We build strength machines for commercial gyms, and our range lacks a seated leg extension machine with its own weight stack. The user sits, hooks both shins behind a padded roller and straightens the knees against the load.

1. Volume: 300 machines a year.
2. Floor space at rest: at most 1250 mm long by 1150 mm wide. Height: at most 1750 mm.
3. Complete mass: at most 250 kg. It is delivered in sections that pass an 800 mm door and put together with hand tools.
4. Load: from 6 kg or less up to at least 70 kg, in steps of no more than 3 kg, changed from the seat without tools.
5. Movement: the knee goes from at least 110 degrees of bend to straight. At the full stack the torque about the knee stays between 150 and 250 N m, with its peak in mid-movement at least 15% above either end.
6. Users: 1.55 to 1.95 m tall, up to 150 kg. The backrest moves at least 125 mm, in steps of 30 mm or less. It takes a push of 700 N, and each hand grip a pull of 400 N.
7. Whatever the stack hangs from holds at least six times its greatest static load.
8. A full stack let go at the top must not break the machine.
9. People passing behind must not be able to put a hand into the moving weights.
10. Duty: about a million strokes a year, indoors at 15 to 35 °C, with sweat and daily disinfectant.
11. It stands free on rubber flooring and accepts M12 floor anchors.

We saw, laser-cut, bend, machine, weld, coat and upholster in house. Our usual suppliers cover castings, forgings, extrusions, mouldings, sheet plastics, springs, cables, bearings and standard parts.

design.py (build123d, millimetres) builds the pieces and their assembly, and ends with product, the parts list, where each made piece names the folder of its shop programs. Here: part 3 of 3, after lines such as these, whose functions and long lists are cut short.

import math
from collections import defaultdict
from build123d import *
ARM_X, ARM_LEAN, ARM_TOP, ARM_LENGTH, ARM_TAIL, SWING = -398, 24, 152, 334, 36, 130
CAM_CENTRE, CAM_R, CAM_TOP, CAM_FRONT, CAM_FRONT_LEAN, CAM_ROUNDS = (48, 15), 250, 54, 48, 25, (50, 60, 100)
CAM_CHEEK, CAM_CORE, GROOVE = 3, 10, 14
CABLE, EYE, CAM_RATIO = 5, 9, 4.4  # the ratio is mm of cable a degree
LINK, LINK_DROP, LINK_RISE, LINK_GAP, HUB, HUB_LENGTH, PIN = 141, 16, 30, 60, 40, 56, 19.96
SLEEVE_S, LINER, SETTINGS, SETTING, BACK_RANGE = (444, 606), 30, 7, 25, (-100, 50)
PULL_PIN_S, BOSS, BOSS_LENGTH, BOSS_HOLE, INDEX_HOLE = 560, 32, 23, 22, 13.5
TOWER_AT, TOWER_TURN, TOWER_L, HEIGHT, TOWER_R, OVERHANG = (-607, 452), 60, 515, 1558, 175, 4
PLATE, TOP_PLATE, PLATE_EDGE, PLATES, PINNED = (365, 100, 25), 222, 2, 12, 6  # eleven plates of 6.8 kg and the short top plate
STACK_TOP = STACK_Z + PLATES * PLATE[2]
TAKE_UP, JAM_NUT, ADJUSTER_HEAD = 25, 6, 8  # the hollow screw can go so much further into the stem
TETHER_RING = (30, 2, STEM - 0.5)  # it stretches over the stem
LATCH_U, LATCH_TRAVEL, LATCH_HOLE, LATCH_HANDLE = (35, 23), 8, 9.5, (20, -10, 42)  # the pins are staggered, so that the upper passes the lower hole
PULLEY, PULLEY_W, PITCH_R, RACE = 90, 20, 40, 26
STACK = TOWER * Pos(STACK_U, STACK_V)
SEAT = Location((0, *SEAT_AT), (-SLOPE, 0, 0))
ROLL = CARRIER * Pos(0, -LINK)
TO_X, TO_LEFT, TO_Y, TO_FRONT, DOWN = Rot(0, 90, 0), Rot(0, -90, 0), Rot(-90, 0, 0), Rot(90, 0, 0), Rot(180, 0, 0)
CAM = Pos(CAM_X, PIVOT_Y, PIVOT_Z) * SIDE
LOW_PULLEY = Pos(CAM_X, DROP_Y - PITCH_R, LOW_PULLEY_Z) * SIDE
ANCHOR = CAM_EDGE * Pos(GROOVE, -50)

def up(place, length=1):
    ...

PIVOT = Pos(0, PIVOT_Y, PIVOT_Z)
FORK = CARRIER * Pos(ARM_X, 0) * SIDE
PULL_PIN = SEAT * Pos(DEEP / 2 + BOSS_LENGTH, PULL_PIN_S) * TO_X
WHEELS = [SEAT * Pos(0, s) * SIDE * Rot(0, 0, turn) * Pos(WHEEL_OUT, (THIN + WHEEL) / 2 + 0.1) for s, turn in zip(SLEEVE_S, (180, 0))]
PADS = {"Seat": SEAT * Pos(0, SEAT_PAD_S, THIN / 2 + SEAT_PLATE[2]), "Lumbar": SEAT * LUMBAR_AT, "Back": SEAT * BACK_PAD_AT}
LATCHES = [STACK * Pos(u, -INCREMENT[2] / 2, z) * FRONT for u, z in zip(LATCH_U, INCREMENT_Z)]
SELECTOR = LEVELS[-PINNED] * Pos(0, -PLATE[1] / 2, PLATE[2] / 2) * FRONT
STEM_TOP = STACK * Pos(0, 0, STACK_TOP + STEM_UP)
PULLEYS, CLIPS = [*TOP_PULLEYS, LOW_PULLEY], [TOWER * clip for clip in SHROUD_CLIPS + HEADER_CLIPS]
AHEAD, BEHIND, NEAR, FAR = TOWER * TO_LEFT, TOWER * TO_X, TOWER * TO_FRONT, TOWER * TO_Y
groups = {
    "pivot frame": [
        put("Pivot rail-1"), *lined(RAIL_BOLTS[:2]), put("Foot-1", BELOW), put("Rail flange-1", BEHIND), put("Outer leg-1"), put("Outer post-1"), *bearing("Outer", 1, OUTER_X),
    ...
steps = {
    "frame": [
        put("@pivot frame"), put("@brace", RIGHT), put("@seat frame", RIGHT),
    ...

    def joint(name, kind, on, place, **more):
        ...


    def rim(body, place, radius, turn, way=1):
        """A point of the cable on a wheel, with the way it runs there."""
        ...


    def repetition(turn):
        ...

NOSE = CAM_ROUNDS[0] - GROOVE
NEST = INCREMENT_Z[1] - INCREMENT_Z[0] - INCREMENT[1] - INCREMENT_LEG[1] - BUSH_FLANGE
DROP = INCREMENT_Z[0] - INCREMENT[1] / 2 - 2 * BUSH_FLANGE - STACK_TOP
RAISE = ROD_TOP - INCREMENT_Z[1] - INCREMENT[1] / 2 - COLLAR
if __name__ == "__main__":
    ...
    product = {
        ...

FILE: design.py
        "joints": [
            joint("arm", "hinge", "frame", PIVOT * TO_LEFT, range=[0, SWING], holds_by="hand"),
            joint("carrier", "hinge", "arm", FORK * DOWN, range=[0, LINK_RISE], holds_by="hand"),
            joint("roller", "hinge", "carrier", ROLL * TO_X),
            joint("stack", "slide", "frame", STEM_TOP, range=[0, SWING * CAM_RATIO]),
            joint("selector", "slide", "stack", SELECTOR, range=[0, PLATE[1]], comes_out=True),  # a magnet in its knob keeps it in
            *[joint(f"pulley {k}", "hinge", "frame", place) for k, place in enumerate(PULLEYS, 1)],  # the cable turns them
            joint("back", "slide", "frame", SEAT * Pos(0, PULL_PIN_S) * TO_Y, range=BACK_RANGE, after={"pull pin": 12}, holds_by=["Pull pin-1", "Beam-1"]),
            *[joint(f"back wheel {k}", "hinge", "back", place) for k, place in enumerate(WHEELS, 1)],  # the beam turns them
            joint("pull pin", "slide", "back", PULL_PIN, range=[0, 12]),
            # Once lowered, the increments lie on the top plate and rise with it
            joint("increment 1", "slide", "frame", STACK, range=[-DROP, NEST], after={"latch 1": LATCH_TRAVEL}, holds_by=["Latch pin-1", "Parking plate-1"]),
            joint("increment 2", "slide", "frame", STACK, range=[-DROP - NEST, RAISE], holds_by=["Latch pin-2", "Parking plate-1"],
                  after={"latch 1": LATCH_TRAVEL, "latch 2": LATCH_TRAVEL, "increment 1": -DROP}),
            *[joint(f"latch {k}", "slide", f"increment {k}", place, range=[0, LATCH_TRAVEL]) for k, place in enumerate(LATCHES, 1)],
        ],
        "stops": [
            {"joint": "arm", "at": 0, "between": ["Peg-1", "Bumper-1"]},
            {"joint": "arm", "at": 0, "between": ["Arm-1", "Stop buffer-1"]},
            {"joint": "arm", "at": SWING, "between": ["Counterweight-1", "Stop buffer-1"]},
            {"joint": "carrier", "at": 0, "between": ["Stop bar-1", "Arm-1"]},
            {"joint": "carrier", "at": LINK_RISE, "between": ["Web-1", "Arm-1"]},
            {"joint": "back", "at": BACK_RANGE[0], "between": ["Liner-1", "Seat plate-2"]},
            {"joint": "back", "at": BACK_RANGE[1], "between": ["Liner-2", "Ear-2"]},
        ],
        # The cam takes in 3.8 mm of cable a degree at the start, 4.9 at 75 degrees and 3.9 at the end: the ratio is the mean
        "couples": [{"follows": "stack", "drive": "arm", "ratio": CAM_RATIO, "cable": True}],
        # The cable comes with its hollow screw, ball end and eye swaged on, and is threaded through the tower before the pulleys go in
        "cables": [
            {"d": CABLE, "finish": "black plastic", "through": [
                ["stack", list((STEM_TOP * Pos(0, 0, JAM_NUT + TAKE_UP + ADJUSTER_HEAD)).position), [0, 0, 1]],
                *[rim("frame", PULLEYS[k], PITCH_R, turn) for k, turn in ((1, 0), (1, 90), (0, 90), (0, 180))],
                *[rim("frame", LOW_PULLEY, PITCH_R, turn, -1) for turn in (0, -100)],
                *[rim("arm", CAM * Pos(*CAM_CENTRE), CAM_R - GROOVE + CABLE / 2, turn, -1) for turn in (-100, -112)],
                *[rim("arm", CAM * ANCHOR * Pos(NOSE, -113), NOSE + CABLE / 2, turn, -1) for turn in (-100, -140, -180)],
                ["arm", list((CAM * ANCHOR * Pos(0, -45)).position), up(CAM * ANCHOR * TO_Y)]]},
            # The pin's tether is coiled
            {"d": 2, "finish": "black plastic", "through": [
                *[["stack", list((STACK * Pos(u, v, STACK_TOP + 1.5)).position), up(NEAR)] for u, v in ((0, -TETHER_RING[0] / 2), (25, -PLATE[1] / 2))],
                ["selector", list((SELECTOR * Pos(8, 0, 18)).position), up(AHEAD)]]},
        ],
        "order": [*[{"group": name, "steps": inner} for name, inner in groups.items()], *[step for stage in steps.values() for step in stage]],
        "show": [repetition(turn) for turn in (120, 0, 120, 0)],
        "carries": [{"on": ["Seat cover-1"], "newtons": 1500}],
        "seat": "Seat cover-1",
        "spec": {
            "size": [None, None, HEIGHT], "grams": 213000,
            "work": [{"drive": "arm", "by": "foot", "out": "stack", "travel": SWING * CAM_RATIO}],
            "loads": [{"joint": "arm", "newton_metres": 250}, {"on": "Back cover-1", "newtons": 700, "way": up(PADS["Back"], -1)}, {"on": "Grip-1", "newtons": 400, "way": [0, 0, 1]}]},
    }
